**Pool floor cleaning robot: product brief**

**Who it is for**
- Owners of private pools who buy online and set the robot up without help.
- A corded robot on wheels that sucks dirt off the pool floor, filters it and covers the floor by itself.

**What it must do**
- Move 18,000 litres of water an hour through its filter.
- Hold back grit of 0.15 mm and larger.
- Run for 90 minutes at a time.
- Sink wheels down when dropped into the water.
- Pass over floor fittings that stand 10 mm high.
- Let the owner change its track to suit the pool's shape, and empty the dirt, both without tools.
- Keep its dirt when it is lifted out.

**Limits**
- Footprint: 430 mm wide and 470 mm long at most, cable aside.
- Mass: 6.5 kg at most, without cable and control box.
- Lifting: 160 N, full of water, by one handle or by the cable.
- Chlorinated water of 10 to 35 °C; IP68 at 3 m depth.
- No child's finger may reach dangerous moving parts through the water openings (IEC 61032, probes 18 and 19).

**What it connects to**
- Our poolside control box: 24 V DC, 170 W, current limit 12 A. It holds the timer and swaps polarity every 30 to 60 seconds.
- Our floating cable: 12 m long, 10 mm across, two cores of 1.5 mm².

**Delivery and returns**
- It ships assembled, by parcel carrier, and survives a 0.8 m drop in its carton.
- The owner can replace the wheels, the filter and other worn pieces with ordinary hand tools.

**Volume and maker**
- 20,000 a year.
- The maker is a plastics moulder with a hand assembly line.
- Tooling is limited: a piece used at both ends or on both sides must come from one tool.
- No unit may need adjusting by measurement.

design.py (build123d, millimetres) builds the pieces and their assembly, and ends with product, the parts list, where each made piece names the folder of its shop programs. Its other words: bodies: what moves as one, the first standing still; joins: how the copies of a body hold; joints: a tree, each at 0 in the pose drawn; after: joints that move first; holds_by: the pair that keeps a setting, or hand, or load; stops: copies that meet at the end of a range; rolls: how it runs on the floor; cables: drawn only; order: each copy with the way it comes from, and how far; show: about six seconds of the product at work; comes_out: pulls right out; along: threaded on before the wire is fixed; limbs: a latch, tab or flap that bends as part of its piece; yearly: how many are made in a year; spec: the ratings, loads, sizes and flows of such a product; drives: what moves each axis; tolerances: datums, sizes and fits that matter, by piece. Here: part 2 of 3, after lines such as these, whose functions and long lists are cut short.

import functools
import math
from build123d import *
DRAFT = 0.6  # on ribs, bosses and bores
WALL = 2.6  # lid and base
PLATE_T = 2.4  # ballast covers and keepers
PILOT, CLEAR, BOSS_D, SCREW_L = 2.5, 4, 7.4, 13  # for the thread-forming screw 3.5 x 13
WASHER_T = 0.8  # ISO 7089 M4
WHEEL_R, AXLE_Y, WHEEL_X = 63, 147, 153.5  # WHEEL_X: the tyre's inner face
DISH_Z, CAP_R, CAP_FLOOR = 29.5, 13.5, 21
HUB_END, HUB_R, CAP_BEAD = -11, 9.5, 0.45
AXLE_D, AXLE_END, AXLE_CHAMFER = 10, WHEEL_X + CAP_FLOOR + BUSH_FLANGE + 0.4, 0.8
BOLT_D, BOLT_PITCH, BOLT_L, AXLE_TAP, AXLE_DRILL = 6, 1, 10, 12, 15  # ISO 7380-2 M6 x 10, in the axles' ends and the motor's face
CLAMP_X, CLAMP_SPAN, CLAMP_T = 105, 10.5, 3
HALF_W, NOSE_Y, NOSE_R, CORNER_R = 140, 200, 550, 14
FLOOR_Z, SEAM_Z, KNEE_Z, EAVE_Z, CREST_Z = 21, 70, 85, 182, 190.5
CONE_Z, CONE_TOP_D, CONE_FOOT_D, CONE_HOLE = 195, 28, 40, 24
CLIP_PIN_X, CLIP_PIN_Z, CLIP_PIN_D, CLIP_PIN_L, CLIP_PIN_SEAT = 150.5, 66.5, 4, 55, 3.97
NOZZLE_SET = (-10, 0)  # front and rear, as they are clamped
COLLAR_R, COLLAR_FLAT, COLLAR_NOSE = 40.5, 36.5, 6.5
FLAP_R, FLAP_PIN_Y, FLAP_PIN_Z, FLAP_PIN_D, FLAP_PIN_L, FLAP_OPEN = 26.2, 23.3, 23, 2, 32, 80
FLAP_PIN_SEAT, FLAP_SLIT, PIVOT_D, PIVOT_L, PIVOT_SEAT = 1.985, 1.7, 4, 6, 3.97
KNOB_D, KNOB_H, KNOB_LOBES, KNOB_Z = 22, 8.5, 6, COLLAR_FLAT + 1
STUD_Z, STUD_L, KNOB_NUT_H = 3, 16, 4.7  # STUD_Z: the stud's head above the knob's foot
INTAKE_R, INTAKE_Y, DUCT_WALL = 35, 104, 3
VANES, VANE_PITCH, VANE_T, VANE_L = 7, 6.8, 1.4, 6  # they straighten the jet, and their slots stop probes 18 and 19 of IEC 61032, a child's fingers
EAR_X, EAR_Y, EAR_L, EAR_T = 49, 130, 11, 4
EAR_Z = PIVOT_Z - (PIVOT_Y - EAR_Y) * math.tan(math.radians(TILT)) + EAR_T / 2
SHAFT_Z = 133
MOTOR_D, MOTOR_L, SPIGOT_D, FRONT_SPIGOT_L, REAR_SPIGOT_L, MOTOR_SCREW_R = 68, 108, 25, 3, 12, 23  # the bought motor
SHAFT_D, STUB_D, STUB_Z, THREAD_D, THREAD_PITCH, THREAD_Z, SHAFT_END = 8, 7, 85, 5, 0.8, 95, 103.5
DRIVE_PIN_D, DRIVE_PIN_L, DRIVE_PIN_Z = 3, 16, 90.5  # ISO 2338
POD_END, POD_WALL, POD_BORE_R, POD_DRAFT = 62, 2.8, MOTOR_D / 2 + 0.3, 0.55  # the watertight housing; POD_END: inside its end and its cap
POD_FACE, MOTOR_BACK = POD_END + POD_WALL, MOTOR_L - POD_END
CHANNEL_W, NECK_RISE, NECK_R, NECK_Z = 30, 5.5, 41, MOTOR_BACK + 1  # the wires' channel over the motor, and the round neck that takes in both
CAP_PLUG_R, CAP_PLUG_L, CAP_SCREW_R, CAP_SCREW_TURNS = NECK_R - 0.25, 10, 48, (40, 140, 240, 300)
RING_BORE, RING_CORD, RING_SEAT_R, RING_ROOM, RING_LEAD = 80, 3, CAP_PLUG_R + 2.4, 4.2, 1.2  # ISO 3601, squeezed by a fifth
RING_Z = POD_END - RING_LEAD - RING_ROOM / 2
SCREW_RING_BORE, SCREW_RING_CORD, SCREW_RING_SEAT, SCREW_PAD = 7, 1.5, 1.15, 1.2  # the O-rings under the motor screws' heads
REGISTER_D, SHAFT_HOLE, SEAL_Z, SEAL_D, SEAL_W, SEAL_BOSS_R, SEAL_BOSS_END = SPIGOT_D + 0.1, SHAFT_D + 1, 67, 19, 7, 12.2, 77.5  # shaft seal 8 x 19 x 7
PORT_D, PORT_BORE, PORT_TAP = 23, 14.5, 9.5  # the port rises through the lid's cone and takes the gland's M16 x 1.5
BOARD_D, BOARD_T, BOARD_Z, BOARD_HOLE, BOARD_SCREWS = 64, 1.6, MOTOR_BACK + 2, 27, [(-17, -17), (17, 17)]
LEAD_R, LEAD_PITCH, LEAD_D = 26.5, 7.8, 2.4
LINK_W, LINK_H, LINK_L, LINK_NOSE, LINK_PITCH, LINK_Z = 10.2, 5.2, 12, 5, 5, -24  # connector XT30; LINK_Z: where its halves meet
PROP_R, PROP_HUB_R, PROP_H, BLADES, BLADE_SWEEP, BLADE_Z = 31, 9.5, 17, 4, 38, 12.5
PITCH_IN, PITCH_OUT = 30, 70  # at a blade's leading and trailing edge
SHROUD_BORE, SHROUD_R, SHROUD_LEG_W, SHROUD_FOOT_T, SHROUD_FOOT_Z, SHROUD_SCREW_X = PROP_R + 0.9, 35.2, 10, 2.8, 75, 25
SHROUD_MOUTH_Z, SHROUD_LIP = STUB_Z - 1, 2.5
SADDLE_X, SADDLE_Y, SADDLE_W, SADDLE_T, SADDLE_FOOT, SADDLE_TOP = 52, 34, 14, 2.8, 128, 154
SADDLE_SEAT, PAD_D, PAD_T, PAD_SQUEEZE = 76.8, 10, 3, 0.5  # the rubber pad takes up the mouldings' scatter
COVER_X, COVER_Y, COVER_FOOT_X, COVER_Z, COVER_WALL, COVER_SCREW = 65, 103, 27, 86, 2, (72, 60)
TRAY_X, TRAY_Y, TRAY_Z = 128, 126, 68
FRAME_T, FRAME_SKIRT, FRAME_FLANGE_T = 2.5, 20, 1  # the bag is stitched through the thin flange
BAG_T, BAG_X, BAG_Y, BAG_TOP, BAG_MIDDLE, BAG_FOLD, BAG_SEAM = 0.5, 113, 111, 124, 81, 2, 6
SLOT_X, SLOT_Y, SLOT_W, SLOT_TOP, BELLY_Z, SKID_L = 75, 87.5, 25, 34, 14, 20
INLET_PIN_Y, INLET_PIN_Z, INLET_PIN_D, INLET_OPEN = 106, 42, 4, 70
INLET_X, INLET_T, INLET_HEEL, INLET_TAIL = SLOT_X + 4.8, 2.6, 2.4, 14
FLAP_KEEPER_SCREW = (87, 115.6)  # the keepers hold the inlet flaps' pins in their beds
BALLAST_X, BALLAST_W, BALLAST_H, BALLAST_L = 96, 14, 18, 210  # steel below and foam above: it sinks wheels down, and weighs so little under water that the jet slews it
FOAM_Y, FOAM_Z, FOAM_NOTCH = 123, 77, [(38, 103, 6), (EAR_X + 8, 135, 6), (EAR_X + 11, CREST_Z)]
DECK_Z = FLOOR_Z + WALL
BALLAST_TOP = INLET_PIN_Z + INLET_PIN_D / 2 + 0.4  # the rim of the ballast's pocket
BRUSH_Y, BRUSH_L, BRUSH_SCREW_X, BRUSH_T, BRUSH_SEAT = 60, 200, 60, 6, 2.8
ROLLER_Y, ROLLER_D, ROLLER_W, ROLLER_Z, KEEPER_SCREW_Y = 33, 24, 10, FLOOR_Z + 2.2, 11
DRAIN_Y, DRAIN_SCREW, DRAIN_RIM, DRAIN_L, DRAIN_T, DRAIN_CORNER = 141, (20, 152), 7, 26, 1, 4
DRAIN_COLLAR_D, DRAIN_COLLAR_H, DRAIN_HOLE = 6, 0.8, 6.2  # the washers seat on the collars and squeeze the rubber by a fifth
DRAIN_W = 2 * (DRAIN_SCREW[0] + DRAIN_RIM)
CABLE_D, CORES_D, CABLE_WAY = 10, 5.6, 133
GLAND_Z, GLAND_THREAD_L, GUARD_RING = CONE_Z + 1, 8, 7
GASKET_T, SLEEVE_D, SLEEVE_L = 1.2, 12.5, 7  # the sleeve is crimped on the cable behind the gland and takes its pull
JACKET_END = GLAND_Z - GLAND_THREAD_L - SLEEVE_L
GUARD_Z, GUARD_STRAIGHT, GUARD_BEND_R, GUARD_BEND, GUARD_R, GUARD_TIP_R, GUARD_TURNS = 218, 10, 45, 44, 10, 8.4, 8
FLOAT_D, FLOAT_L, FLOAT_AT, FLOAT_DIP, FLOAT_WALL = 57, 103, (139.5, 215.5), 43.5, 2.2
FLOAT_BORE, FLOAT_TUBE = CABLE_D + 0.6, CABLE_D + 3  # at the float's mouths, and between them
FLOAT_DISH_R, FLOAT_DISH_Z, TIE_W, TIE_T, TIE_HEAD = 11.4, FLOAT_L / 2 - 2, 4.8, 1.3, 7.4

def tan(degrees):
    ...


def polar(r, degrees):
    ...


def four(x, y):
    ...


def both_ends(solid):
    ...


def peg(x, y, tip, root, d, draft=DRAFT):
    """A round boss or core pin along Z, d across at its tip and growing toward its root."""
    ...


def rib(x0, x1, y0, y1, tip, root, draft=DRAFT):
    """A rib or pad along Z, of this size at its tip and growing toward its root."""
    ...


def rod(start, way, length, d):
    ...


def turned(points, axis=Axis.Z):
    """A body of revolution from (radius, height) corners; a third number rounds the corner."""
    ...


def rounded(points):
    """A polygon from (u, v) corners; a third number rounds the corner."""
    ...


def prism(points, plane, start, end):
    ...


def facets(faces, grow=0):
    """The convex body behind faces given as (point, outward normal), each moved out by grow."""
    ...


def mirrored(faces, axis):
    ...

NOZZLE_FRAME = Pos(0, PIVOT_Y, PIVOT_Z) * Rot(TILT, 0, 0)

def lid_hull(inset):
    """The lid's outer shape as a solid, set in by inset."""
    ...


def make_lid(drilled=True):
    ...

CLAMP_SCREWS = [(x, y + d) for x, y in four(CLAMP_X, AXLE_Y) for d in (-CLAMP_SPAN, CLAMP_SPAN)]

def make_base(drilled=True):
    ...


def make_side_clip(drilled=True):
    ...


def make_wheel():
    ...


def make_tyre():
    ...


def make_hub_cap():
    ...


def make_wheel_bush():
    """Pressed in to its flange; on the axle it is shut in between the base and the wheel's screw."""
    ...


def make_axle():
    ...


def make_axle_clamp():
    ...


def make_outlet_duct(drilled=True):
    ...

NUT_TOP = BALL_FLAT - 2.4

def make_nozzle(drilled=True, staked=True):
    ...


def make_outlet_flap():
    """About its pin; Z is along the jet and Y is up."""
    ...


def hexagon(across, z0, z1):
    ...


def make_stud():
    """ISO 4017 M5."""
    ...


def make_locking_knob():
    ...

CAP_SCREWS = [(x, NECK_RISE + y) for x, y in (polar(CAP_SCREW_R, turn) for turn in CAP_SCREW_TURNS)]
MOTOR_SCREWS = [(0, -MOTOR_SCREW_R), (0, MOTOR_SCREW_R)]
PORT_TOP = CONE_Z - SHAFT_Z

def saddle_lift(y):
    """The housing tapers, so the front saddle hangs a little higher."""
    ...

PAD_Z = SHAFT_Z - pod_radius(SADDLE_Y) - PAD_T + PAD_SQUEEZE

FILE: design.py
def pod_room(grow=0):
    """The inside of the housing, moved out by grow: a sleeve round the motor, the wires' channel over it, and the neck."""
    end, step, seat = -POD_END - grow, NECK_Z - grow, POD_END - RING_LEAD - RING_ROOM
    roof = NECK_R - 0.2 - (NECK_Z + POD_END) * tan(POD_DRAFT) + grow
    half = CHANNEL_W / 2 + grow
    channel = peg(0, NECK_RISE, end, NECK_Z, 2 * roof, POD_DRAFT) & rib(-half, half, MOTOR_D / 4, 60, end, NECK_Z, POD_DRAFT)
    if grow:
        neck = [(NECK_R + grow, step), (NECK_R + grow + 0.1, seat - 5), (RING_SEAT_R + grow - 0.1, seat - 1), (RING_SEAT_R + grow, POD_END)]
    else:
        neck = [(NECK_R - 0.05, step), (NECK_R + 0.05, seat), (RING_SEAT_R, seat), (RING_SEAT_R, POD_END - RING_LEAD), (RING_SEAT_R + 0.7, POD_END)]
    return peg(0, 0, end, NECK_Z, 2 * (POD_BORE_R + grow), POD_DRAFT).fuse(channel, Pos(0, NECK_RISE) * turned([(0, step), *neck, (0, POD_END)]))


def shaft_end(register):
    """What the housing's end and its cap have in common: the boss of the shaft seal and those of the shroud; and their holes, from the mouth of the motor's register on."""
    r, seal, floor = REGISTER_D / 2, SEAL_D / 2, SEAL_Z + SEAL_W
    step = min(register + 4.5, SEAL_Z - 1.5)
    solids = [turned([(0, register), (r + 2.3, register), (r + 2.5, POD_FACE - 1), (r + 2.4, POD_FACE + 2), (SEAL_BOSS_R + 0.1, POD_FACE + 5), (SEAL_BOSS_R, SEAL_BOSS_END - 0.5), (SEAL_BOSS_R - 0.5, SEAL_BOSS_END), (0, SEAL_BOSS_END)])]
    holes = [turned([(0, register), (r + 0.4, register), (r, register + 0.6), (r, step), (r - 0.8, step), (r - 1, SEAL_Z - 1.4), (seal + 0.4, SEAL_Z - 1.4), (seal, SEAL_Z), (seal, floor), (0, floor)])]
    for x in (-SHROUD_SCREW_X, SHROUD_SCREW_X):
        solids.append(peg(x, 0, SHROUD_FOOT_Z, POD_FACE - 1, BOSS_D))
        holes.append(peg(x, 0, POD_FACE - 0.7, SHROUD_FOOT_Z + 1, PILOT + 0.2))
    return solids, holes


def cap_ears(tip, root):
    """The four ears that the cap's screws go through."""
    ear = peg(CAP_SCREW_R, 0, tip, root, BOSS_D).fuse(rib(NECK_R + 1, CAP_SCREW_R, -2.4, 2.4, tip, root))
    return [Pos(0, NECK_RISE) * ear.rotate(Axis.Z, turn) for turn in CAP_SCREW_TURNS]


def port_peg(tip, root, d, draft=POD_DRAFT):
    return Rot(-90, 0, 0) * peg(0, 0, tip, root, d, draft)


@functools.cache
def make_motor_housing(drilled=True):
    """The motor is screwed to its closed end, and the cable's gland into its port."""
    bosses, bores = ([s.rotate(Axis.Y, 180) for s in group] for group in shaft_end(POD_END))
    pad = -POD_FACE - SCREW_PAD
    with BuildPart() as housing:
        add([pod_room(POD_WALL), *bosses, *cap_ears(POD_END - SCREW_L + 1, POD_END), port_peg(PORT_TOP, MOTOR_D / 2 + 5, PORT_D)])
        add([peg(x, y, pad, 1 - POD_FACE, 14, 10) for x, y in MOTOR_SCREWS])
        add([pod_room(), *bores, port_peg(MOTOR_D / 2, PORT_TOP, PORT_BORE - 0.7)], mode=Mode.SUBTRACT)
        add([peg(x, y, POD_END - SCREW_L, POD_END + 1, PILOT + 0.2) for x, y in CAP_SCREWS], mode=Mode.SUBTRACT)
        with Locations(Plane((0, 0, pad), z_dir=(0, 0, -1))):
            with Locations(*MOTOR_SCREWS):
                CounterBoreHole(BOLT_D / 2 + 0.2, SCREW_RING_BORE / 2 + SCREW_RING_CORD + 0.1, SCREW_RING_SEAT, POD_WALL + 2)
        if drilled:
            add([port_peg(PORT_TOP, MOTOR_D / 2, PORT_BORE, 0), port_peg(PORT_TOP, PORT_TOP - PORT_TAP, 16, 0), peg(0, 0, -SEAL_Z, -SEAL_BOSS_END, SHAFT_HOLE, 0)], mode=Mode.SUBTRACT)
    return housing.part


@functools.cache
def make_motor_cap(drilled=True):
    """Its plug carries the O-ring, which the step behind it pushes into the housing's neck."""
    tip, step, r = POD_END - CAP_PLUG_L, POD_END - RING_LEAD, RING_SEAT_R + POD_WALL
    bosses, bores = shaft_end(MOTOR_BACK + REAR_SPIGOT_L - 4)
    with BuildPart() as cap:
        add(Pos(0, NECK_RISE) * turned([(0, POD_END), (CAP_PLUG_R - 2.5, POD_END, 1), (CAP_PLUG_R - 2.2, tip), (CAP_PLUG_R - 0.6, tip), (CAP_PLUG_R, tip + 1.5), (CAP_PLUG_R, step),
                                        (RING_SEAT_R - 0.15, step), (RING_SEAT_R - 0.1, POD_END), (r, POD_END), (r - 0.1, POD_FACE), (0, POD_FACE)]))
        add([*bosses, *cap_ears(POD_FACE, POD_END)])
        add(bores, mode=Mode.SUBTRACT)
        with Locations(*[(x, y, POD_FACE) for x, y in CAP_SCREWS]):
            Hole(CLEAR / 2, 4)
        if drilled:
            Hole(SHAFT_HOLE / 2)
    return cap.part


@functools.cache
def make_stator():
    """The bought motor's case, with a spigot at each end; at the back, two pillars and two solder pins for the board."""
    r, spigot, bore, front, back = MOTOR_D / 2, SPIGOT_D / 2, SHAFT_D / 2 + 0.1, -POD_END - FRONT_SPIGOT_L, MOTOR_BACK + REAR_SPIGOT_L
    with BuildPart() as stator:
        add(turned([(bore, front), (spigot - 0.5, front), (spigot, front + 0.5), (spigot, -POD_END), (r, -POD_END, 1), (r, MOTOR_BACK, 1), (spigot, MOTOR_BACK), (spigot, back - 0.5), (spigot - 0.5, back),
                    (bore, back), (bore, 37), (23.2, 37), (23.2, -52), (bore, -52)]))
        add([peg(x, y, BOARD_Z, MOTOR_BACK, 6, 0) for x, y in BOARD_SCREWS])
        add([peg(x, -LEAD_R, BOARD_Z + 3, MOTOR_BACK, 1.8, 0) for x in (-LEAD_PITCH / 2, LEAD_PITCH / 2)])
        add([peg(x, y, BOARD_Z, BOARD_Z - 8.5, 3, 0) for x, y in BOARD_SCREWS] + [peg(x, y, -POD_END, 8.5 - POD_END, BOLT_D, 0) for x, y in MOTOR_SCREWS], mode=Mode.SUBTRACT)
    return stator.part


@functools.cache
def make_armature():
    """The bought motor's rotor. Each end of its shaft has a lead-in for the seal, a seat with a cross hole for the propeller, and a thread."""
    r = SHAFT_D / 2
    end = [(r, STUB_Z - 2), (STUB_D / 2, STUB_Z), (STUB_D / 2, THREAD_Z), (THREAD_D / 2, THREAD_Z), (THREAD_D / 2, SHAFT_END - 0.5), (THREAD_D / 2 - 0.5, SHAFT_END), (0, SHAFT_END)]
    core = [(r, -50), (19, -50, 5), (19, -39), (22.5, -39), (22.5, 11), (19, 11), (19, 22, 5), (11, 22), (11, 35), (r, 35)]
    with BuildPart() as armature:
        add(turned([(x, -z) for x, z in end[::-1]] + core + end))
        add([rod((-SHAFT_D, 0, z), (1, 0, 0), 2 * SHAFT_D, DRIVE_PIN_D) for z in (-DRIVE_PIN_Z, DRIVE_PIN_Z)], mode=Mode.SUBTRACT)
    return armature.part


@functools.cache
def make_connector(pins):
    """One half of an XT30 pair, from the face where the two meet; the two cut corners key it."""
    def outline(inset):
        x, y = LINK_W / 2 - inset, LINK_H / 2 - inset
        return [(-x, -y), (x - 1.3, -y), (x, 1.3 - y), (x, y - 1.3), (x - 1.3, y), (-x, y)]
    nose = prism(outline(0.8), Plane.XY, -LINK_NOSE, 0)
    return prism(outline(0), Plane.XY, -LINK_L, 0).cut(nose) if pins else prism(outline(0), Plane.XY, 0, LINK_NOSE).fuse(nose)


@functools.cache
def ring(bore, outside, width):
    return turned([(bore / 2, 0), (outside / 2, 0), (outside / 2, width), (bore / 2, width)])


@functools.cache
def make_shaft_seal():
    r = SHAFT_D / 2
    return turned([(r, 0), (SEAL_D / 2, 0), (SEAL_D / 2, SEAL_W), (SEAL_D / 2 - 1.5, SEAL_W), (SEAL_D / 2 - 1.5, 2.5), (r + 1.6, 2.5), (r + 1.6, SEAL_W - 1), (r, SEAL_W - 1)])


@functools.cache
def make_o_ring(bore, cord):
    with BuildPart() as o_ring:
        Torus((bore + cord) / 2, cord / 2)
    return o_ring.part


@functools.cache
def make_suppression_board():
    with BuildPart() as board:
        Cylinder(BOARD_D / 2, BOARD_T, align=(Align.CENTER, Align.CENTER, Align.MIN))
        Hole(BOARD_HOLE / 2)
        with Locations(*BOARD_SCREWS):
            Hole(1.6)
        with Locations(*four(LEAD_PITCH / 2, LEAD_R)):
            Hole(2.15 / 2)
    return board.part


def blade_height(turn):
    """The middle of a blade, turn degrees from its centre line: a right-handed screw whose pitch rises evenly from edge to edge."""
    return BLADE_Z + (PITCH_IN + PITCH_OUT + (PITCH_OUT - PITCH_IN) * turn / BLADE_SWEEP) / 2 * turn / 360


def blade():
    sections = []
    for k in range(-4, 5):
        turn, out = k * BLADE_SWEEP / 8, abs(k) / 4
        z, root, edge = blade_height(turn), 1.8 - 1.1 * out**2, 0.75 - 0.3 * out**2
        corners = [(PROP_HUB_R - 1, z - root), (PROP_R, z - edge), (PROP_R, z + edge), (PROP_HUB_R - 1, z + root)]
        sections.append(Wire.make_polygon([(*polar(r, turn), h) for r, h in corners]))
    return Solid.make_loft(sections)


def under_blade(inner, outer):
    """The room under the middle of a blade."""
    def section(turn):
        z = blade_height(turn)
        return Wire.make_polygon([(*polar(r, turn), h) for r, h in ((inner, -3), (outer + 1, -3), (outer, z), (inner, z))])
    room = Solid.make_loft([section(k * BLADE_SWEEP / 8) for k in range(-7, 8)])
    for side in (-1, 1):
        end = side * (BLADE_SWEEP / 2 + 3)
        room = room.split(Plane((0, 0, blade_height(end)), z_dir=(*polar(1, end + side * 90), tan(4))), Keep.BOTTOM)
    return room


@functools.cache
def make_propeller():
    """The shaft's cross pin drives it by the slot in its hub. The washer in its cup seats on the shaft's shoulder, so the nut squeezes no plastic.

    Under each blade the hub is drafted the other way."""
    seat, pin, half = THREAD_Z - STUB_Z, DRIVE_PIN_Z - STUB_Z, DRIVE_PIN_L / 2 + 0.2
    slot = rib(-half, half, -DRIVE_PIN_D / 2 - 0.01, DRIVE_PIN_D / 2 + 0.01, pin, -1).fuse(rod((-half, 0, pin), (1, 0, 0), 2 * half, DRIVE_PIN_D + 0.02))
    with BuildPart() as propeller:
        add(turned([(0, 0), (PROP_HUB_R, 0), (PROP_HUB_R - PROP_H * tan(DRAFT), PROP_H), (7.2, PROP_H), (7, seat), (0, seat)]))
        with PolarLocations(0, BLADES):
            add(peg(0, 0, 0, PROP_H, 2 * PROP_HUB_R + 0.1) & under_blade(PROP_HUB_R - 0.7, PROP_R))
            add(blade())
        add(peg(0, 0, seat - 2.5, -1, 14.6).cut(peg(0, 0, -1, seat, 11), rib(-10, 10, -3.6, 3.6, -1, seat)), mode=Mode.SUBTRACT)
        add([peg(0, 0, seat, -1, STUB_D + 0.1), slot], mode=Mode.SUBTRACT)
    return propeller.part


def shroud_windows():
    """Where the water comes in between the shroud's two legs, over a rounded lip."""
    top, bore = SHROUD_MOUTH_Z + SHROUD_LIP - 0.6, SHROUD_BORE - 0.2
    mouth = turned([(0, SHROUD_FOOT_Z), (80, SHROUD_FOOT_Z), (80, SHROUD_MOUTH_Z), (bore, SHROUD_MOUTH_Z, SHROUD_LIP), (bore, INTAKE_Y), (0, INTAKE_Y)])
    return [mouth & prism([(side * SHROUD_LEG_W / 2, SHROUD_FOOT_Z), (side * (SHROUD_LEG_W / 2 + 2.4), top), (side * 90, top), (side * 90, SHROUD_FOOT_Z)], Plane.YZ, -90, 90) for side in (-1, 1)]


@functools.cache
def make_propeller_shroud():
    """The ring that a propeller runs in. Its two feet are screwed to the motor's housing, and centre on the seal's boss."""
    foot, end, hub = SHROUD_FOOT_Z, INTAKE_Y - 0.4, SEAL_BOSS_R + 0.2
    lean = (end - foot) * tan(DRAFT)
    with BuildPart() as shroud:
        add(turned([(hub + 0.4, foot), (SHROUD_R + lean, foot), (SHROUD_R, end), (SHROUD_BORE + lean / 2, end), (SHROUD_BORE - lean / 2, foot + SHROUD_FOOT_T, 1), (hub, foot + SHROUD_FOOT_T), (hub, foot + 0.4)]))
        add(shroud_windows(), mode=Mode.SUBTRACT)
        with Locations(*[(x, 0, foot + SHROUD_FOOT_T) for x in (-SHROUD_SCREW_X, SHROUD_SCREW_X)]):
            Hole(CLEAR / 2, 4)
    return shroud.part


@functools.cache
def make_motor_saddle():
    """The strap whose pad presses the motor up into the lid's cradle."""
    r = SADDLE_SEAT / 2
    gusset = prism([(r - 4, SADDLE_FOOT - 16), (SADDLE_X - 4.5, SADDLE_FOOT), (r - 4, SADDLE_FOOT)], Plane.XZ, -3, 3) & rib(0, SADDLE_X, -1.1, 1.1, SADDLE_FOOT - 17, SADDLE_FOOT)
    with BuildPart() as saddle:
        add(rod((0, -10, SHAFT_Z), (0, 1, 0), 20, SADDLE_SEAT + 2 * SADDLE_T) & rib(-50, 50, -SADDLE_W / 2, SADDLE_W / 2, SHAFT_Z - r - 4, SADDLE_FOOT + 1))
        add(rib(-SADDLE_X, SADDLE_X, -SADDLE_W / 2 + 0.5, SADDLE_W / 2 - 0.5, SADDLE_FOOT, SADDLE_FOOT + SADDLE_T, 0))
        add([peg(x, 0, SADDLE_TOP, SADDLE_FOOT, 11.6) for x in (-SADDLE_X, SADDLE_X)])
        add([*both_ends(gusset), peg(0, 0, PAD_Z - 2.4, SHAFT_Z - r + 1, SADDLE_W - 0.4)])
        add([rod((0, -10, SHAFT_Z), (0, 1, 0), 20, SADDLE_SEAT), peg(0, 0, PAD_Z, SHAFT_Z, PAD_D + 0.4)], mode=Mode.SUBTRACT)
        add([peg(x, 0, SADDLE_TOP - SADDLE_T, SADDLE_FOOT - 1, 7.6) for x in (-SADDLE_X, SADDLE_X)], mode=Mode.SUBTRACT)
        with Locations((-SADDLE_X, 0, SADDLE_TOP), (SADDLE_X, 0, SADDLE_TOP)):
            Hole(CLEAR / 2, 4)
    return saddle.part


@functools.cache
def make_motor_pad():
    """A self-adhesive rubber bumper."""
    return turned([(0, 0), (PAD_D / 2, 0), (0.42 * PAD_D, -PAD_T), (0, -PAD_T)])


def trough(inset):
    side = ((COVER_FOOT_X, 0, COVER_Z), (SHAFT_Z - COVER_Z, 0, COVER_FOOT_X - COVER_X))
    return facets([((0, 0, COVER_Z), (0, 0, -1)), ((0, 0, SHAFT_Z + COVER_WALL + 2 * inset), (0, 0, 1))] + mirrored([side], 0) + mirrored([((0, COVER_Y + 3, SHAFT_Z), (0, 1, -tan(1)))], 1), -inset)


def cover_windows():
    rows = [(-COVER_FOOT_X + 3, -2), (2, COVER_FOOT_X - 3)] + [(side * a, side * b) for side in (-1, 1) for a, b in ((COVER_FOOT_X + 2, 44), (48, COVER_X - 4))]
    half = (VANE_PITCH - VANE_T) / 2  # as narrow as the outlet slots, against fingers
    return [rib(x0, x1, y - half, y + half, COVER_Z - 1, SHAFT_Z + 5, 0) for x0, x1 in rows for y in (8.7 * k for k in range(-11, 12))]


def cover_notch():
    """Where the ducts' mouths come through the cover's ends."""
    return rod((0, -150, SHAFT_Z), (0, 1, 0), 300, 2 * INTAKE_R + 8).fuse(rib(-INTAKE_R - 4, INTAKE_R + 4, -150, 150, SHAFT_Z, SHAFT_Z + 5, 0))


@functools.cache
def make_motor_cover():
    """The grid that keeps the bag off the propellers."""
    with BuildPart() as cover:
        add(trough(0))
        with BuildSketch(Plane.XY.offset(SHAFT_Z)):
            RectangleRounded(2 * COVER_SCREW[0] + 11, 2 * COVER_Y + 12, 5)
        extrude(amount=COVER_WALL)
        add([trough(COVER_WALL), *cover_windows()], mode=Mode.SUBTRACT)
        add(cover_notch(), mode=Mode.SUBTRACT)
        with Locations(*[(x, y, SHAFT_Z + COVER_WALL) for x, y in four(*COVER_SCREW)]):
            Hole(CLEAR / 2, 3)
    return cover.part


# ---------------------------------------------------------------- filter and underside

@functools.cache
def make_bag_frame():
    """One open ring, so that the bag turns inside out; the skirt keeps its rails straight when the bag is clogged."""
    x, y = TRAY_X - 2.4, TRAY_Y - 2.4
    with BuildPart() as frame:
        with BuildSketch(Plane.XY.offset(TRAY_Z)):
            RectangleRounded(2 * TRAY_X + 6, 2 * TRAY_Y + 4, 4)
            RectangleRounded(2 * BAG_X - 8, 2 * BAG_Y - 4, 8, mode=Mode.SUBTRACT)
        extrude(amount=FRAME_T)
        add(rib(-x + 4, x - 4, -y + 4, y - 4, TRAY_Z + FRAME_T - FRAME_FLANGE_T, TRAY_Z, 45), mode=Mode.SUBTRACT)
        add(rib(-x + 0.2, x - 0.2, -y + 0.2, y - 0.2, TRAY_Z - FRAME_SKIRT, TRAY_Z) - rib(-x + 2.3, x - 2.3, -y + 2.3, y - 2.3, TRAY_Z, TRAY_Z - FRAME_SKIRT))
    return frame.part


HEM_Z = TRAY_Z + FRAME_T + BAG_T / 2
BAG_FOLDS = [(32, BAG_MIDDLE, 14), (66, BAG_TOP, 12), (92, BAG_TOP, 12), (BAG_X, HEM_Z, BAG_FOLD)]  # the cloth's middle line and its radii, from the valley out to the hem


def bag_line(shift):
    """Across the bag as the flow fills it, a lobe on each side of the motor cover: the corners of the cloth's upper face (shift 1) or lower face (-1)."""
    points = [Vector(0, BAG_MIDDLE), *[Vector(x, z) for x, z, _ in BAG_FOLDS], Vector(TRAY_X + 1, HEM_Z)]
    ups = [(b - a).normalized().rotate(Axis.Z, 90) for a, b in zip(points, points[1:])]
    half = []
    for corner, (*_, r), a, b in zip(points[1:], BAG_FOLDS, ups, ups[1:]):
        moved = corner + (a + b) * (shift * BAG_T / 2 / (1 + a.dot(b)))
        half.append((moved.X, moved.Y, r - shift * math.copysign(BAG_T / 2, a.cross(b).Z)))
    half.append((TRAY_X + 1, HEM_Z + shift * BAG_T / 2))
    return [(-x, *rest) for x, *rest in half[::-1]] + half


@functools.cache
def make_filter_bag():
    """The cloth that runs from hem to hem over both lobes."""
    with BuildPart() as bag:
        with BuildSketch(Plane.XZ):
            add(rounded(bag_line(1) + bag_line(-1)[::-1]))
        extrude(amount=BAG_Y + BAG_SEAM, both=True)
    return bag.part


def bag_end_outline():
    """An end panel above its fold: it fills the cloth's section, and closes on the hem."""
    *upper, (x, z, _), _ = bag_line(-1)[2:]
    (top_x, top_z, _), fold = upper[-1], HEM_Z + BAG_FOLD
    foot = x + (top_x - x) * (fold - z) / (top_z - z)
    return [(-foot, fold), *upper, (foot, fold)]


@functools.cache
def make_bag_end():
    """An end panel with its hem; the allowance that is turned in along its curved seam isn't drawn"""
    outline, half = bag_end_outline(), BAG_T / 2
    foot, fold = outline[-1]
    hem = [(BAG_Y - half, fold + 1), (BAG_Y - half, HEM_Z - half, BAG_FOLD + half), (TRAY_Y, HEM_Z - half), (TRAY_Y, HEM_Z + half), (BAG_Y + half, HEM_Z + half, BAG_FOLD - half), (BAG_Y + half, fold + 1)]
    with BuildPart() as panel:
        add(prism(hem, Plane.YZ, -foot, foot))
        split(bisect_by=Plane.XY.offset(fold), keep=Keep.BOTTOM)
        add(prism(outline, Plane.XZ, -BAG_Y - half, half - BAG_Y))
    return panel.part


@functools.cache
def make_inlet_flap():
    """About its pins. The plate hangs well below them, so that its weight shuts it also while the robot hangs by a handle; the tails of its cheeks stop it."""
    under, reach = SLOT_TOP - INLET_PIN_Z, SLOT_Y - SLOT_W / 2 - 3 - INLET_PIN_Y
    top = under + INLET_T
    cheek = [(-18, top), (-18, top - 1), (INLET_HEEL, top - 1), (INLET_HEEL, top), (INLET_HEEL + 1.6, -INLET_T), (INLET_TAIL, -INLET_T), (INLET_TAIL, 0.5), (-2, 2.4, 2)]
    with BuildPart() as flap:
        add(rib(-INLET_X, INLET_X, reach, INLET_HEEL, under, top, 0))
        add([rib(x - 0.7, x + 0.7, reach + 2, -1, top + 2, top - 1, 0) for x in (-60, -30, 0, 30, 60)])
        add([rib(1 - INLET_X, INLET_X - 1, y - 0.7, y + 0.7, top + 3, top - 1, 0) for y in (reach + 2, -1)])
        for side in (-1, 1):
            add(prism(cheek, Plane.YZ, -INLET_X, INLET_X) & rib(side * (INLET_X - INLET_T), side * (INLET_X - 0.2), -20, 20, 3, under))
        add([rod((side * (INLET_X - 1), 0, 0), (side, 0, 0), 6.2, INLET_PIN_D) for side in (-1, 1)])
    return flap.part


@functools.cache
def make_ballast():
    with BuildPart() as ballast:
        Box(BALLAST_W, BALLAST_L, BALLAST_H, align=(Align.CENTER, Align.CENTER, Align.MIN))
    return ballast.part


@functools.cache
def make_ballast_cover():
    """It is welded onto the rim of a ballast pocket, which seals the steel in."""
    with BuildPart() as cover:
        with BuildSketch():
            RectangleRounded(BALLAST_W + 6, BALLAST_L + 6.8, 2)
        extrude(amount=PLATE_T)
        x, y = BALLAST_W / 2 + 0.4, BALLAST_L / 2 + 0.7
        add(rib(-x, x, -y, y, -2, 0) - rib(1.4 - x, x - 1.4, 1.4 - y, y - 1.4, 0, -2))  # the tongue that enters the pocket
    return cover.part


@functools.cache
def make_flap_keeper():
    """It is screwed down over a pin of an inlet flap, and its end lies along the tray's wall, so that it can't turn. It is flat: turned over, it fits the other side."""
    edge, end, (x, y) = INLET_X + 1.6, TRAY_Y - 2.4, FLAP_KEEPER_SCREW
    outline = [(edge, INLET_PIN_Y - 3), (edge + 3.6, INLET_PIN_Y - 3), (edge + 3.6, y - 6, 1), (x + 4.4, y - 6), (x + 4.4, end), (edge, end)]
    return prism(outline, Plane.XY, -PLATE_T / 2, PLATE_T / 2).cut(peg(x, y, -PLATE_T, PLATE_T, CLEAR, 0))


@functools.cache
def make_buoyancy_block():
    """Closed-cell foam that fills an end of the lid, round the outlet duct."""
    with BuildPart() as block:
        add(lid_hull(WALL + 0.1) & rib(-HALF_W, HALF_W, FOAM_Y + 2, NOSE_Y, 160, FOAM_Z, 1.5))
        add(prism([(-x, *rest) for x, *rest in FOAM_NOTCH[::-1]] + FOAM_NOTCH, Plane.XZ, -NOSE_Y, 0), mode=Mode.SUBTRACT)
    return block.part


@functools.cache
def make_roller():
    r, w = ROLLER_D / 2, ROLLER_W / 2
    half = [(r, 0), (r - 0.3, w), (r - 2.1, w), (r - 2.3, 1.2), (2.6, 1.2), (2.5, w + 0.4), (2, w + 0.4), (2, w + 3.6), (1.7, w + 4), (1.1, w + 4), (1, 1), (0, 1)]
    return turned([(x, -z) for x, z in half[:0:-1]] + half)


@functools.cache
def make_roller_keeper():
    with BuildPart() as keeper:
        with BuildSketch():
            RectangleRounded(ROLLER_W + 14, 2 * ROLLER_Y + ROLLER_D + 12, 5)
            with Locations((0, -ROLLER_Y), (0, ROLLER_Y)):
                RectangleRounded(ROLLER_W + 1.6, ROLLER_D + 1.5, 1, mode=Mode.SUBTRACT)
            with Locations((0, -KEEPER_SCREW_Y), (0, KEEPER_SCREW_Y)):
                Circle(CLEAR / 2, mode=Mode.SUBTRACT)
        extrude(amount=PLATE_T)
    return keeper.part


@functools.cache
def make_drain_flap():
    """Suction holds it shut; it lets the water out when the robot is lifted."""
    with BuildPart() as flap:
        with BuildSketch():
            with Locations((0, DRAIN_RIM - DRAIN_L / 2)):
                RectangleRounded(DRAIN_W, DRAIN_L, DRAIN_CORNER)
            with Locations((-DRAIN_SCREW[0], 0), (DRAIN_SCREW[0], 0)):
                Circle(DRAIN_HOLE / 2, mode=Mode.SUBTRACT)
        extrude(amount=DRAIN_T)
    return flap.part


@functools.cache
def make_brush():
    with BuildPart() as brush:
        Box(BRUSH_L, 12, BRUSH_T, align=(Align.CENTER, Align.CENTER, Align.MAX))
        add([peg(x, 0, -BRUSH_T + 1, -FLOOR_Z, 3, 3) for x in range(-96, 97, 6) if abs(x) != BRUSH_SCREW_X])
        with Locations(*[Plane((x, 0, -BRUSH_T), z_dir=(0, 0, -1)) for x in (-BRUSH_SCREW_X, BRUSH_SCREW_X)]):
            CounterBoreHole(CLEAR / 2, 3.7, BRUSH_T - BRUSH_SEAT, BRUSH_T)
    return brush.part


# ---------------------------------------------------------------- cable, guard and float

def guard_frame(run):
    """The cable's place and direction, run mm above the gland's nut; it bends toward +X."""
    turn = max(run - GUARD_STRAIGHT, 0) / GUARD_BEND_R
    rise = min(run, GUARD_STRAIGHT) + GUARD_BEND_R * math.sin(turn)
    return Plane((GUARD_BEND_R * (1 - math.cos(turn)), 0, GUARD_Z - GLAND_Z + rise), x_dir=(math.cos(turn), 0, -math.sin(turn)), z_dir=(math.sin(turn), 0, math.cos(turn)))

GUARD_RUN = GUARD_STRAIGHT + GUARD_BEND_R * math.radians(GUARD_BEND)


@functools.cache
def make_gland():
    """M16 x 1.5, with a spiral guard on its nut."""
    bore, top, steps = CABLE_D / 2 + 0.2, GUARD_Z - GLAND_Z, round(GUARD_TURNS * 12)
    sections = []
    for k in range(steps + 1):
        frame, turn = guard_frame(-1.5 + (GUARD_RUN + 3.5) * k / steps), 30 * k
        rim = GUARD_R - 0.3 - (GUARD_R - GUARD_TIP_R) * (k / steps)**2
        sections.append(Wire.make_polygon([frame.from_local_coords((*polar(r, turn), h)) for r, h in ((bore + 0.6, -2), (rim, -1.8), (rim, 1.8), (bore + 0.6, 2))]))
    with BuildPart() as gland:
        add(turned([(0, -GLAND_THREAD_L), (8, -GLAND_THREAD_L), (8, 0), (10.4, 0), (10.4, top - 4), (GUARD_R, top), (0, top)]))
        add([hexagon(22, 0, 5) & peg(0, 0, 0, 5, 24.6, 0), hexagon(22, 7.5, top - 5) & peg(0, 0, 0, top, 24.6, 0)])
        add(Solid.make_loft(sections))
        add(guard_frame(GUARD_RUN).location * ring(2 * bore, 2 * GUARD_TIP_R, GUARD_RING))
        add([peg(0, 0, -9, top + 1, CABLE_D - 0.3, 0), peg(0, 0, -9, 7, 2 * bore, 0), peg(0, 0, top - 6, top + 1, 2 * bore, 0)], mode=Mode.SUBTRACT)
    return gland.part


FLOAT_IN_PLANE = Pos(FLOAT_AT[0], 0, FLOAT_AT[1]) * Rot(0, 90 + FLOAT_DIP, 0)
NECK_END = FLOAT_L / 2 + 7


@functools.cache
def neck_path():
    """The floating cable's middle line, from the motor's housing to the far end of the float."""
    foot, bend, along = Vector(0, 0, GLAND_Z), guard_frame(GUARD_RUN), Plane(FLOAT_IN_PLANE)
    start, tip = foot + guard_frame(GUARD_STRAIGHT).origin, bend.offset(GUARD_RING)
    with BuildLine() as path:
        Line((0, 0, JACKET_END), start)
        TangentArc(start, foot + bend.origin, tangent=(0, 0, 1))
        Line(foot + bend.origin, foot + tip.origin)
        Bezier(foot + tip.origin, foot + tip.offset(21).origin, along.offset(-NECK_END - 22).origin, along.offset(-NECK_END).origin)
        Line(along.offset(-NECK_END).origin, along.offset(NECK_END).origin)
    return path.wire()


@functools.cache
def make_cable_neck():
    """The stretch of the cable's jacket that the gland grips and that carries the float."""
    with BuildPart() as jacket:
        with BuildSketch(Plane.XY.offset(JACKET_END)):
            Circle(CABLE_D / 2)
            Circle(CORES_D / 2 + 0.4, mode=Mode.SUBTRACT)
        sweep(path=neck_path())
    return jacket.part


def float_outline(inset):
    r, end = FLOAT_D / 2 - inset, FLOAT_L / 2 - inset
    return [(r, 0), (r - 1.7, end * 0.42), (r - 5.8, end - 10 + inset), (r - 9.4 + inset / 3, end - 2.6 + inset / 2), (FLOAT_D / 2 - 15, end)]


@functools.cache
def make_float_shell():
    """One half of the float. Its plain rims, at the skin and at the cable's tube, are welded to those of the other half on a hot plate; the tube is wide enough to keep the weld's bead off the cable."""
    bore, tube, r, end, w = FLOAT_BORE / 2, FLOAT_TUBE / 2, FLOAT_D / 2, FLOAT_L / 2, FLOAT_WALL
    with BuildPart() as shell:
        with BuildSketch(Plane.XZ):
            with BuildLine():
                for inset in (0, w):
                    Spline(*float_outline(inset), tangents=((-0.03, 1), (-1, 0)))
                under = FLOAT_DISH_Z - w
                Polyline(float_outline(0)[-1], (FLOAT_DISH_R + 1, end - 0.4), (FLOAT_DISH_R, FLOAT_DISH_Z), (bore, FLOAT_DISH_Z), (bore, under), (tube - 0.4, under), (tube, 0),
                         (tube + w, 0), (tube + w + 0.4, under), (FLOAT_DISH_R + 0.8, under), float_outline(w)[-1])
                Line((r - w, 0), (r, 0))
            make_face()
        revolve(axis=Axis.Z)
    return shell.part


@functools.cache
def make_cable_tie():
    """Drawn tight round the cable and cut off at its head; the float lies between two of them."""
    r = CABLE_D / 2
    with BuildPart() as tie:
        Cylinder(r + TIE_T, TIE_W)
        with Locations((r + 2.6, 0)):
            head = Box(5.6, 6.6, TIE_HEAD)
        fillet(head.edges().filter_by(Axis.Z).group_by(Axis.X)[-1], 1.2)
        Hole(r - 0.2)
    return tie.part


@functools.cache
def make_plug():
    """Two poles, with a screw collar; it goes into the control box"""
    return turned([(0, 0), (6.5, 0), (9, 16), (9, 30), (13, 30, 1), (13, 46, 1), (11, 46), (11, 36), (8, 36), (8, 44), (0, 44)])


# ---------------------------------------------------------------- standard parts

@functools.cache
def make_screw(d, length):
    """Pan head, thread-forming."""
    return turned([(0, -length), (0.1 * d, -length), (d / 2, 0.8 * d - length), (d / 2, 0), (0.945 * d, 0), (0.945 * d, 0.48 * d), (0.64 * d, 0.83 * d), (0, 0.83 * d)])


@functools.cache
def make_bolt():
    """ISO 7380-2: button head with a flange."""
    r = BOLT_D / 2
    with BuildPart() as bolt:
        add(turned([(0, -BOLT_L), (r - 0.7, -BOLT_L), (r, 0.7 - BOLT_L), (r, 0), (6.8, 0), (6.8, 1.2), (5, 1.2), (4.2, 2.6, 3), (2.8, 3.3), (0, 3.3)]))
        add(hexagon(4, 1.2, 4), mode=Mode.SUBTRACT)
    return bolt.part


@functools.cache
def make_board_screw():
    return turned([(0, -8), (1.5, -8), (1.5, 0), (2.8, 0), (2.8, 1.1), (1.6, 2.4), (0, 2.4)])


@functools.cache
def make_nut(d, across, height, collar=0):
    with BuildPart() as nut:
        add(hexagon(across, 0, height))
        if collar:
            add(peg(0, 0, height, height + collar, across - 0.6, 0))
        add(peg(0, 0, -1, height + collar + 1, d, 0), mode=Mode.SUBTRACT)
    return nut.part


@functools.cache
def make_pin(d, length):
    c = d / 10  # where a pin sits in plastic, the end that goes in last has a straight knurl; drawn plain
    return turned([(0, 0), (d / 2 - c, 0), (d / 2, c), (d / 2, length - c), (d / 2 - c, length), (0, length)])


# ---------------------------------------------------------------- places

ENDS = [Rot(0, 0, 180), Rot(0, 0, 0)]  # front (-Y) and rear; left (-X) and right
DOWN = Rot(180, 0, 0)
COLLARS = [end * NOZZLE_FRAME for end in ENDS]
NOZZLES = [collar * Rot(0, 0, turn) for collar, turn in zip(COLLARS, NOZZLE_SET)]
MOTOR = Pos(0, 0, SHAFT_Z) * Rot(0, 0, 180) * Rot(90, 0, 0)  # its Z is +Y, its Y is up
MOTOR_ENDS = [MOTOR * Rot(0, 180, 0), MOTOR]
WHEEL_SPOTS = four(WHEEL_X, AXLE_Y)
WHEELS = [Pos(x, y, WHEEL_R) * Rot(0, math.copysign(90, x), 0) for x, y in WHEEL_SPOTS]
WHEEL_TURNS, TYRE_TURNS = [45, 27, 35, 0], [12, 13, 0, 8]
CABLE_PLANE = Rot(0, 0, CABLE_WAY)
FLOAT = CABLE_PLANE * FLOAT_IN_PLANE
PLUG = Pos(-80, 196, 13) * Rot(0, 90, 0)
LINK = MOTOR * Pos(0, (MOTOR_D + LINK_H) / 2, LINK_Z)
SADDLES = [Pos(0, y, saddle_lift(y)) for y in (-SADDLE_Y, SADDLE_Y)]
TIE_TURNS = (-35, 0)

if __name__ == "__main__":
    screw, washer = make_screw(3.5, SCREW_L), ring(4.3, 9, WASHER_T)
    bolt, m5_washer, screw_seat = make_bolt(), ring(5.3, 10, 1), -POD_FACE - SCREW_PAD
    assembly = Compound(children=[
        Location() * make_base(),  # Base-1
        Location() * make_lid(),  # Lid-1
        *[end * make_side_clip() for end in ENDS],  # Side clip
        *[end * Pos(CLIP_PIN_X, -CLIP_PIN_L / 2, CLIP_PIN_Z) * Rot(-90, 0, 0) * make_pin(CLIP_PIN_D, CLIP_PIN_L) for end in ENDS],  # Clip pin
        *[Pos(0, y, WHEEL_R) * Rot(0, 90, 0) * make_axle() for y in (-AXLE_Y, AXLE_Y)],  # Axle
        *[Pos(x, y, WHEEL_R) * make_axle_clamp() for x, y in four(CLAMP_X, AXLE_Y)],  # Axle clamp
        *[Pos(x, y, WHEEL_R + CLAMP_T) * screw for x, y in CLAMP_SCREWS],  # Clamp screw
        *[at * Rot(0, 0, turn) * make_wheel() for at, turn in zip(WHEELS, WHEEL_TURNS)],  # Wheel
        *[at * Rot(0, 0, turn) * make_tyre() for at, turn in zip(WHEELS, TYRE_TURNS)],  # Tyre
        *[at * side * make_wheel_bush() for at in WHEELS for side in (Pos(0, 0, HUB_END), Pos(0, 0, CAP_FLOOR) * DOWN)],  # Wheel bush
        *[at * Pos(0, 0, AXLE_END - WHEEL_X) * bolt for at in WHEELS],  # Wheel screw
        *[at * make_hub_cap() for at in WHEELS],  # Hub cap
        *[end * Pos(0, INLET_PIN_Y, INLET_PIN_Z) * make_inlet_flap() for end in ENDS],  # Inlet flap
        *[end * Pos(BALLAST_X, 0, DECK_Z) * make_ballast() for end in ENDS],  # Ballast
        *[end * Pos(BALLAST_X, 0, BALLAST_TOP) * make_ballast_cover() for end in ENDS],  # Ballast cover
        *[end * Pos(0, 0, BALLAST_TOP + PLATE_T / 2) * side * make_flap_keeper() for end in ENDS for side in (Location(), DOWN)],  # Flap keeper
        *[Pos(x, y, BALLAST_TOP + PLATE_T) * screw for x, y in four(*FLAP_KEEPER_SCREW)],  # Flap keeper screw
        *[end * Pos(0, BRUSH_Y, FLOOR_Z) * make_brush() for end in ENDS],  # Brush strip
        *[Pos(x, y, FLOOR_Z - BRUSH_SEAT) * DOWN * screw for x, y in four(BRUSH_SCREW_X, BRUSH_Y)],  # Brush screw
        *[end * Pos(0, ROLLER_Y, ROLLER_Z) * Rot(0, 90, 0) * make_roller() for end in ENDS],  # Anti-collision roller
        Pos(0, 0, FLOOR_Z - PLATE_T) * make_roller_keeper(),  # Roller keeper-1
        *[end * Pos(0, KEEPER_SCREW_Y, FLOOR_Z - PLATE_T) * DOWN * screw for end in ENDS],  # Keeper screw
        *[end * Pos(0, DRAIN_SCREW[1], FLOOR_Z - DRAIN_T) * make_drain_flap() for end in ENDS],  # Drain flap
        *[Pos(x, y, FLOOR_Z - DRAIN_COLLAR_H) * DOWN * washer for x, y in four(*DRAIN_SCREW)],  # Drain washer
        *[Pos(x, y, FLOOR_Z - DRAIN_COLLAR_H - WASHER_T) * DOWN * screw for x, y in four(*DRAIN_SCREW)],  # Drain screw
        Location() * make_bag_frame(),  # Bag frame-1
        Location() * make_filter_bag(),  # Filter bag-1
        *[end * make_bag_end() for end in ENDS],  # Bag end
        *[at * make_outlet_duct() for at in COLLARS],  # Outlet duct
        *[Pos(x, y, EAR_Z - EAR_T) * DOWN * screw for x, y in four(EAR_X, EAR_Y)],  # Duct screw
        *[at * make_nozzle() for at in NOZZLES],  # Nozzle
        *[at * Pos(0, 0, -COLLAR_FLAT) * make_pin(PIVOT_D, PIVOT_L) for at in COLLARS],  # Nozzle pivot
        *[at * Pos(0, 0, NUT_TOP - KNOB_NUT_H) * Rot(0, 0, 90) * make_nut(5, 8, KNOB_NUT_H) for at in NOZZLES],  # Knob nut
        *[at * Pos(0, 0, COLLAR_FLAT) * m5_washer for at in NOZZLES],  # Knob washer
        *[at * Pos(0, 0, KNOB_Z) * make_locking_knob() for at in NOZZLES],  # Locking knob
        *[at * Pos(0, 0, KNOB_Z + STUD_Z) * make_stud() for at in NOZZLES],  # Knob stud
        *[at * Pos(0, FLAP_PIN_Y, FLAP_PIN_Z) * Rot(0, 0, 180) * Rot(90, 0, 0) * make_outlet_flap() for at in NOZZLES],  # Outlet flap
        *[at * Pos(-FLAP_PIN_L / 2, FLAP_PIN_Y, FLAP_PIN_Z) * Rot(0, 90, 0) * make_pin(FLAP_PIN_D, FLAP_PIN_L) for at in NOZZLES],  # Flap pin
        MOTOR * make_motor_housing(),  # Motor housing-1
        MOTOR * make_motor_cap(),  # Motor cap-1
        MOTOR * Pos(0, NECK_RISE, RING_Z) * make_o_ring(2 * CAP_PLUG_R, RING_CORD),  # Cap O-ring-1
        *[MOTOR * Pos(x, y, POD_FACE) * screw for x, y in CAP_SCREWS],  # Cap screw
        *[end * Pos(0, 0, SEAL_Z) * make_shaft_seal() for end in MOTOR_ENDS],  # Shaft seal
        MOTOR * make_stator(),  # Motor stator-1
        MOTOR * make_armature(),  # Motor armature-1
        *[MOTOR * Pos(x, y, screw_seat) * DOWN * bolt for x, y in MOTOR_SCREWS],  # Motor screw
        *[MOTOR * Pos(x, y, screw_seat + SCREW_RING_SEAT / 2) * make_o_ring(SCREW_RING_BORE, SCREW_RING_CORD) for x, y in MOTOR_SCREWS],  # Screw O-ring
        MOTOR * Pos(0, 0, BOARD_Z) * make_suppression_board(),  # Suppression board-1
        *[MOTOR * Pos(x, y, BOARD_Z + BOARD_T) * make_board_screw() for x, y in BOARD_SCREWS],  # Board screw
        LINK * make_connector(True),  # Motor connector-1
        LINK * make_connector(False),  # Cable connector-1
        *[end * make_propeller_shroud() for end in MOTOR_ENDS],  # Propeller shroud
        *[end * Pos(x, 0, SHROUD_FOOT_Z + SHROUD_FOOT_T) * screw for end in MOTOR_ENDS for x in (-SHROUD_SCREW_X, SHROUD_SCREW_X)],  # Shroud screw
        *[end * Pos(-DRIVE_PIN_L / 2, 0, DRIVE_PIN_Z) * Rot(0, 90, 0) * make_pin(DRIVE_PIN_D, DRIVE_PIN_L) for end in MOTOR_ENDS],  # Drive pin
        *[MOTOR * end * Pos(0, 0, STUB_Z) * make_propeller() for end in (DOWN, Location())],  # Propeller
        *[end * Pos(0, 0, THREAD_Z) * m5_washer for end in MOTOR_ENDS],  # Propeller washer
        *[end * Pos(0, 0, THREAD_Z + 1) * make_nut(5, 8, 4.7, 1.5) for end in MOTOR_ENDS],  # Propeller nut
        *[at * make_motor_saddle() for at in SADDLES],  # Motor saddle
        *[at * Pos(0, 0, PAD_Z) * DOWN * make_motor_pad() for at in SADDLES],  # Motor pad
        *[at * Pos(x, 0, SADDLE_TOP - SADDLE_T) * DOWN * screw for at in SADDLES for x in (-SADDLE_X, SADDLE_X)],  # Saddle screw
        *[end * make_buoyancy_block() for end in ENDS],  # Buoyancy block
        Location() * make_motor_cover(),  # Motor cover-1
        *[Pos(x, y, SHAFT_Z) * DOWN * screw for x, y in four(*COVER_SCREW)],  # Cover screw
        Pos(0, 0, GLAND_Z) * CABLE_PLANE * make_gland(),  # Cable gland-1
        Pos(0, 0, (CONE_Z + GLAND_Z - GASKET_T) / 2) * ring(16, 22, GASKET_T),  # Gland gasket-1
        Pos(0, 0, JACKET_END) * ring(CABLE_D - 0.4, SLEEVE_D, SLEEVE_L),  # Anchor sleeve-1
        CABLE_PLANE * make_cable_neck(),  # Floating cable-1
        *[FLOAT * end * make_float_shell() for end in (DOWN, Location())],  # Float shell
        *[FLOAT * end * Pos(0, 0, FLOAT_DISH_Z + TIE_HEAD / 2 + 0.1) * Rot(0, 0, turn) * make_cable_tie() for end, turn in zip((DOWN, Location()), TIE_TURNS)],  # Cable tie
        PLUG * make_plug(),  # Supply plug-1
    ])


def at(place, *point):
    return [round(v, 3) for v in (place * Pos(*point)).position]


def way(place, *direction):
    return [round(b - a, 5) for a, b in zip((place * Pos()).position, (place * Pos(*direction)).position)]


def copies(name, *numbers):
    return [f"{name}-{k}" for k in numbers]


def put(names, direction=None, travel=None, **more):
    step = {"put": [names] if isinstance(names, str) else names, **more}
    return {**step, "from": list(direction), "travel": travel} if direction else step


def made(folder, material, finish, **more):
    return {"folder": folder, "material": material, "finish": finish, **more}


def stainless(name, **more):
    return {"bought": name, "material": "stainless steel 316", "finish": "stainless steel", **more}


def nitrile(name, **more):
    return {"bought": name, "material": "rubber NBR", "finish": "black rubber", **more}


def knurled_pin(d, length):
    return stainless(f"knurled pin {d} x {length}, stainless A4", grams=round(math.pi / 4 * d * d * length * 0.008, 1))


def thread(male, d, pitch, z0, z1, x=0, y=0):
    return {"male": male, "d": d, "pitch": pitch, "from": [x, y, z0], "to": [x, y, z1]}


BLACK, BLUE, UP, BELOW = "#141414 plastic", "#0a4a96 plastic", (0, 0, 1), (0, 0, -1)
CABLE_BLACK = "#1c1c1c rubber"
TAPPING = stainless(f"TAPPING 3.5x{SCREW_L}")
BOLT = stainless(f"flanged button head screw ISO 7380-2 M{BOLT_D} x {BOLT_L}, A4, with locking patch", grams=4, threads=[thread(True, BOLT_D, BOLT_PITCH, 0, -BOLT_L)])
PUMP_MOTOR = "brushed DC motor 24 V 170 W 0.4 N m 3300 rpm, ball bearings for 150 N thrust, double shaft of hard-chromed stainless steel"
FRONT_REAR, LEFT_RIGHT = list(enumerate(("front", "rear"), 1)), list(enumerate(("left", "right"), 1))
WHEEL_NAMES = list(enumerate(("front left wheel", "front right wheel", "rear left wheel", "rear right wheel"), 1))
ALL_FOUR = (1, 2, 3, 4)


def motor_steps():
    front, rear = (0, -1, 0), (0, 1, 0)
    cap = [put("Motor cap-1"), put("Shaft seal-2", front, 25), put("Cap O-ring-1", front, 12)]
    drive = [put(["Motor stator-1", "Motor armature-1"]), put("Suppression board-1", rear, 60), put(copies("Board screw", 1, 2), rear, 15), put("Motor connector-1", UP, 10)]
    steps = [put("Motor housing-1"), put("Shaft seal-1", rear, 140), put("@drive", rear, 170), put(copies("Screw O-ring", 1, 2), front, 15), put(copies("Motor screw", 1, 2), front, 25),
             put("@cap", rear, 55), put(copies("Cap screw", *ALL_FOUR), rear, 20)]
    for k, out in ((1, front), (2, rear)):
        steps += [put(f"Drive pin-{k}", (1, 0, 0), 20), put(f"Propeller shroud-{k}", out, 32), put(copies("Shroud screw", 2 * k - 1, 2 * k), out, 42)]
        steps += [put(f"{name}-{k}", out, 22) for name in ("Propeller", "Propeller washer", "Propeller nut")]
    return [{"group": "cap", "steps": cap}, {"group": "drive", "steps": drive}, {"group": "motor", "steps": steps}]


def cable_steps():
    """Float and gland are threaded on from the robot's end, before the sleeve is crimped on."""
    shells = [put("Float shell-1"), put("Float shell-2", way(FLOAT, 0, 0, 1), 10)]
    steps = [put("Floating cable-1"), put("@float", along="Floating cable-1"), put(copies("Cable tie", 1, 2), in_place="tied"), put("Cable gland-1", along="Floating cable-1"),
             put("Gland gasket-1", BELOW, 18), put("Anchor sleeve-1", BELOW, 10)]
    return [{"group": "float", "steps": shells}, {"group": "cable", "steps": steps}]


def outlet_steps(k):
    frame = NOZZLES[k - 1]
    nozzle = [put(f"Nozzle-{k}"), put(f"Knob nut-{k}", way(frame, 0, -1, 0), 20), put(f"Outlet flap-{k}", way(frame, 0, 1, 0), 10), put(f"Flap pin-{k}", way(frame, 1, 0, 0), 40)]
    outlet = [put(f"Outlet duct-{k}"), put(f"@nozzle {k}", way(COLLARS[k - 1], 0, 1, 0), 25), put(f"Nozzle pivot-{k}", way(frame, 0, 0, -1), 12)]
    return [{"group": f"nozzle {k}", "steps": nozzle}, {"group": f"outlet {k}", "steps": outlet}]


def wheel_steps(k):
    out = way(WHEELS[k - 1], 0, 0, 1)
    steps = [put(f"Wheel-{k}"), put(f"Wheel bush-{2 * k - 1}", [-v for v in out], 15), put(f"Wheel bush-{2 * k}", out, 30), put(f"Tyre-{k}", out, 45)]
    return [{"group": f"wheel {k}", "steps": steps}, put(f"@wheel {k}", out, 45), put(f"Wheel screw-{k}", out, 25), put(f"Hub cap-{k}", out, 15)]


def on_neck(share):
    return ["lid", at(CABLE_PLANE, *neck_path() @ share), way(CABLE_PLANE, *neck_path() % share)]


CABLE_TAIL = [["lid", [-136, 184, 114], [-0.15, 0.5, -0.85]], ["base", [-133, 202, 55], [0.25, 0.1, -0.95]], ["base", at(PLUG, 0, 0, 0), way(PLUG, 0, 0, 1)]]


def lead(route, colour):
    return {"d": LEAD_D, "finish": colour, "through": [["lid", at(MOTOR, *p), way(MOTOR, *d)] for p, d in route]}


def motor_lead(side, colour):
    """From the board along the housing's channel, and round into the connector: long enough to be plugged in outside the port."""
    x, top, r, beside, pin = side * LEAD_PITCH / 2, BOARD_Z + BOARD_T + 1, 3.1 * LEAD_D, side * (CHANNEL_W / 2 - 3.2), (-side * LINK_PITCH / 2, (MOTOR_D + LINK_H) / 2)
    over, turn = LEAD_R + 2 * r, LINK_Z - LINK_L - 4 - 3 * side
    return lead([((x, LEAD_R, BOARD_Z), (0, 0, 1)), ((x, LEAD_R, top), (0, 0, 1)), ((x, LEAD_R + r, top + r), (0, 1, 0)), ((x, over, top), (0, 0, -1)), ((beside, over, 15), (0, 0, -1)), ((beside, over, turn), (0, 0, -1)),
                 (((beside + pin[0]) / 2, (over + pin[1]) / 2, turn - r), (pin[0] - beside, pin[1] - over, 0)), ((*pin, turn), (0, 0, 1)), ((*pin, LINK_Z - LINK_L + 2), (0, 0, 1))], colour)


def cable_core(side, colour):
    """From the jacket's end into the connector."""
    y, r = (MOTOR_D + LINK_H) / 2, JACKET_END - SHAFT_Z - (MOTOR_D + LINK_H) / 2
    return lead([((side * 1.3, y + r, 0), (0, -1, 0)), ((side * 2, y, -r), (0, 0, -1)), ((side * LINK_PITCH / 2, y, LINK_Z + LINK_NOSE - 2), (0, 0, -1))], colour)


product = {
    "name": "Jet-driven pool cleaning robot",
    "yearly": 20000,
    "pieces": {
        "Base": made("base", "ABS", BLACK),
        "Lid": made("lid", "ABS", BLACK),
        "Side clip": made("side_clip", "ABS", BLACK),
        "Clip pin": knurled_pin(CLIP_PIN_D, CLIP_PIN_L),
        "Axle": made("axle", "stainless steel 316", "stainless steel", threads=[thread(False, BOLT_D, BOLT_PITCH, k * AXLE_END, k * (AXLE_END - AXLE_TAP)) for k in (-1, 1)]),
        "Axle clamp": made("axle_clamp", "ABS", BLACK),
        "Clamp screw": TAPPING,
        "Wheel": made("wheel", "PP", BLUE),
        "Tyre": made("tyre", "TPE", "#222222 rubber"),
        "Wheel bush": made("wheel_bush", "acetal (POM)", "white plastic"),
        "Wheel screw": BOLT,
        "Hub cap": made("hub_cap", "PP", BLACK),
        "Inlet flap": made("inlet_flap", "PVC", "dark grey plastic"),  # heavier than water by 0.4, so that it falls shut
        "Ballast": made("ballast", "mild steel S235", "zinc steel"),
        "Ballast cover": made("ballast_cover", "ABS", BLACK),
        "Flap keeper": made("flap_keeper", "ABS", BLACK),
        "Flap keeper screw": TAPPING,
        "Brush strip": {"bought": f"strip brush {BRUSH_L} x 21, nylon tufts in PP", "material": "PP", "finish": "dark grey plastic", "grams": 16},
        "Brush screw": TAPPING,
        "Anti-collision roller": made("roller", "acetal (POM)", "white plastic"),
        "Roller keeper": made("roller_keeper", "ABS", BLACK),
        "Keeper screw": TAPPING,
        "Drain flap": made("drain_flap", "rubber EPDM", "black rubber"),
        "Drain washer": stainless("ISO7089 M4"),
        "Drain screw": TAPPING,
        "Bag frame": made("bag_frame", "PP", "light grey plastic"),
        "Filter bag": made("filter_bag", "fabric", "white fabric"),  # polyester mesh of 100 micron
        "Bag end": made("bag_end", "fabric", "white fabric"),
        "Outlet duct": made("outlet_duct", "ABS", BLACK),
        "Duct screw": TAPPING,
        "Nozzle": made("nozzle", "ABS", BLACK, set=True),
        "Nozzle pivot": knurled_pin(PIVOT_D, PIVOT_L),
        "Knob nut": stainless("ISO4032 M5"),
        "Knob washer": stainless("ISO7089 M5"),
        "Locking knob": made("locking_knob", "PP-GF30", BLUE),
        "Knob stud": stainless(f"ISO4017 M5x{STUD_L}"),
        "Outlet flap": made("outlet_flap", "PC", "#2a2e36 plastic"),
        "Flap pin": knurled_pin(FLAP_PIN_D, FLAP_PIN_L),
        "Motor housing": made("motor_housing", "PP-GF30", BLACK, threads=[{"male": False, "d": 16, "pitch": 1.5, "from": [0, PORT_TOP, 0], "to": [0, PORT_TOP - PORT_TAP, 0]}]),
        "Motor cap": made("motor_cap", "PP-GF30", BLACK),
        "Cap O-ring": nitrile(f"ORING {RING_BORE}x{RING_CORD}"),
        "Cap screw": TAPPING,
        "Shaft seal": nitrile("twin-lip shaft seal 8 x 19 x 7, NBR, stainless spring, packed with grease", grams=3),
        "Motor stator": {"bought": PUMP_MOTOR, "material": "mild steel S235", "finish": "zinc steel", "grams": 760, "threads": [
            *[thread(False, BOLT_D, BOLT_PITCH, -POD_END, 8 - POD_END, x, y) for x, y in MOTOR_SCREWS], *[thread(False, 3, 0.5, BOARD_Z, BOARD_Z - 8, x, y) for x, y in BOARD_SCREWS]]},
        "Motor armature": {"bought": PUMP_MOTOR, "material": "stainless steel 316", "finish": "stainless steel", "grams": 620, "threads": [thread(True, THREAD_D, THREAD_PITCH, k * THREAD_Z, k * SHAFT_END) for k in (-1, 1)]},
        "Motor screw": BOLT,  # tightened to 1.2 N m
        "Screw O-ring": nitrile(f"ORING {SCREW_RING_BORE}x{SCREW_RING_CORD}"),
        "Suppression board": made("suppression_board", "FR4", "green"),
        "Board screw": stainless("ISO7045 M3x8"),  # with a locking patch
        "Motor connector": {"bought": "connector XT30, male half, 2 poles, 15 A", "material": "PA6", "finish": "#e0b020 plastic", "grams": 1},
        "Cable connector": {"bought": "connector XT30, female half, 2 poles, 15 A", "material": "PA6", "finish": "#e0b020 plastic", "grams": 1},
        "Propeller shroud": made("propeller_shroud", "PP-GF30", "light grey plastic"),
        "Shroud screw": TAPPING,
        "Drive pin": stainless(f"ISO2338 {DRIVE_PIN_D}x{DRIVE_PIN_L}"),
        "Propeller": made("propeller", "PP-GF30", "light grey plastic"),
        "Propeller washer": stainless("ISO7089 M5"),
        "Propeller nut": stainless("ISO7040 M5"),
        "Motor saddle": made("motor_saddle", "ABS", BLACK),
        "Motor pad": {"bought": f"FOOT {PAD_D}x{PAD_T}", "material": "rubber EPDM", "finish": "black rubber"},
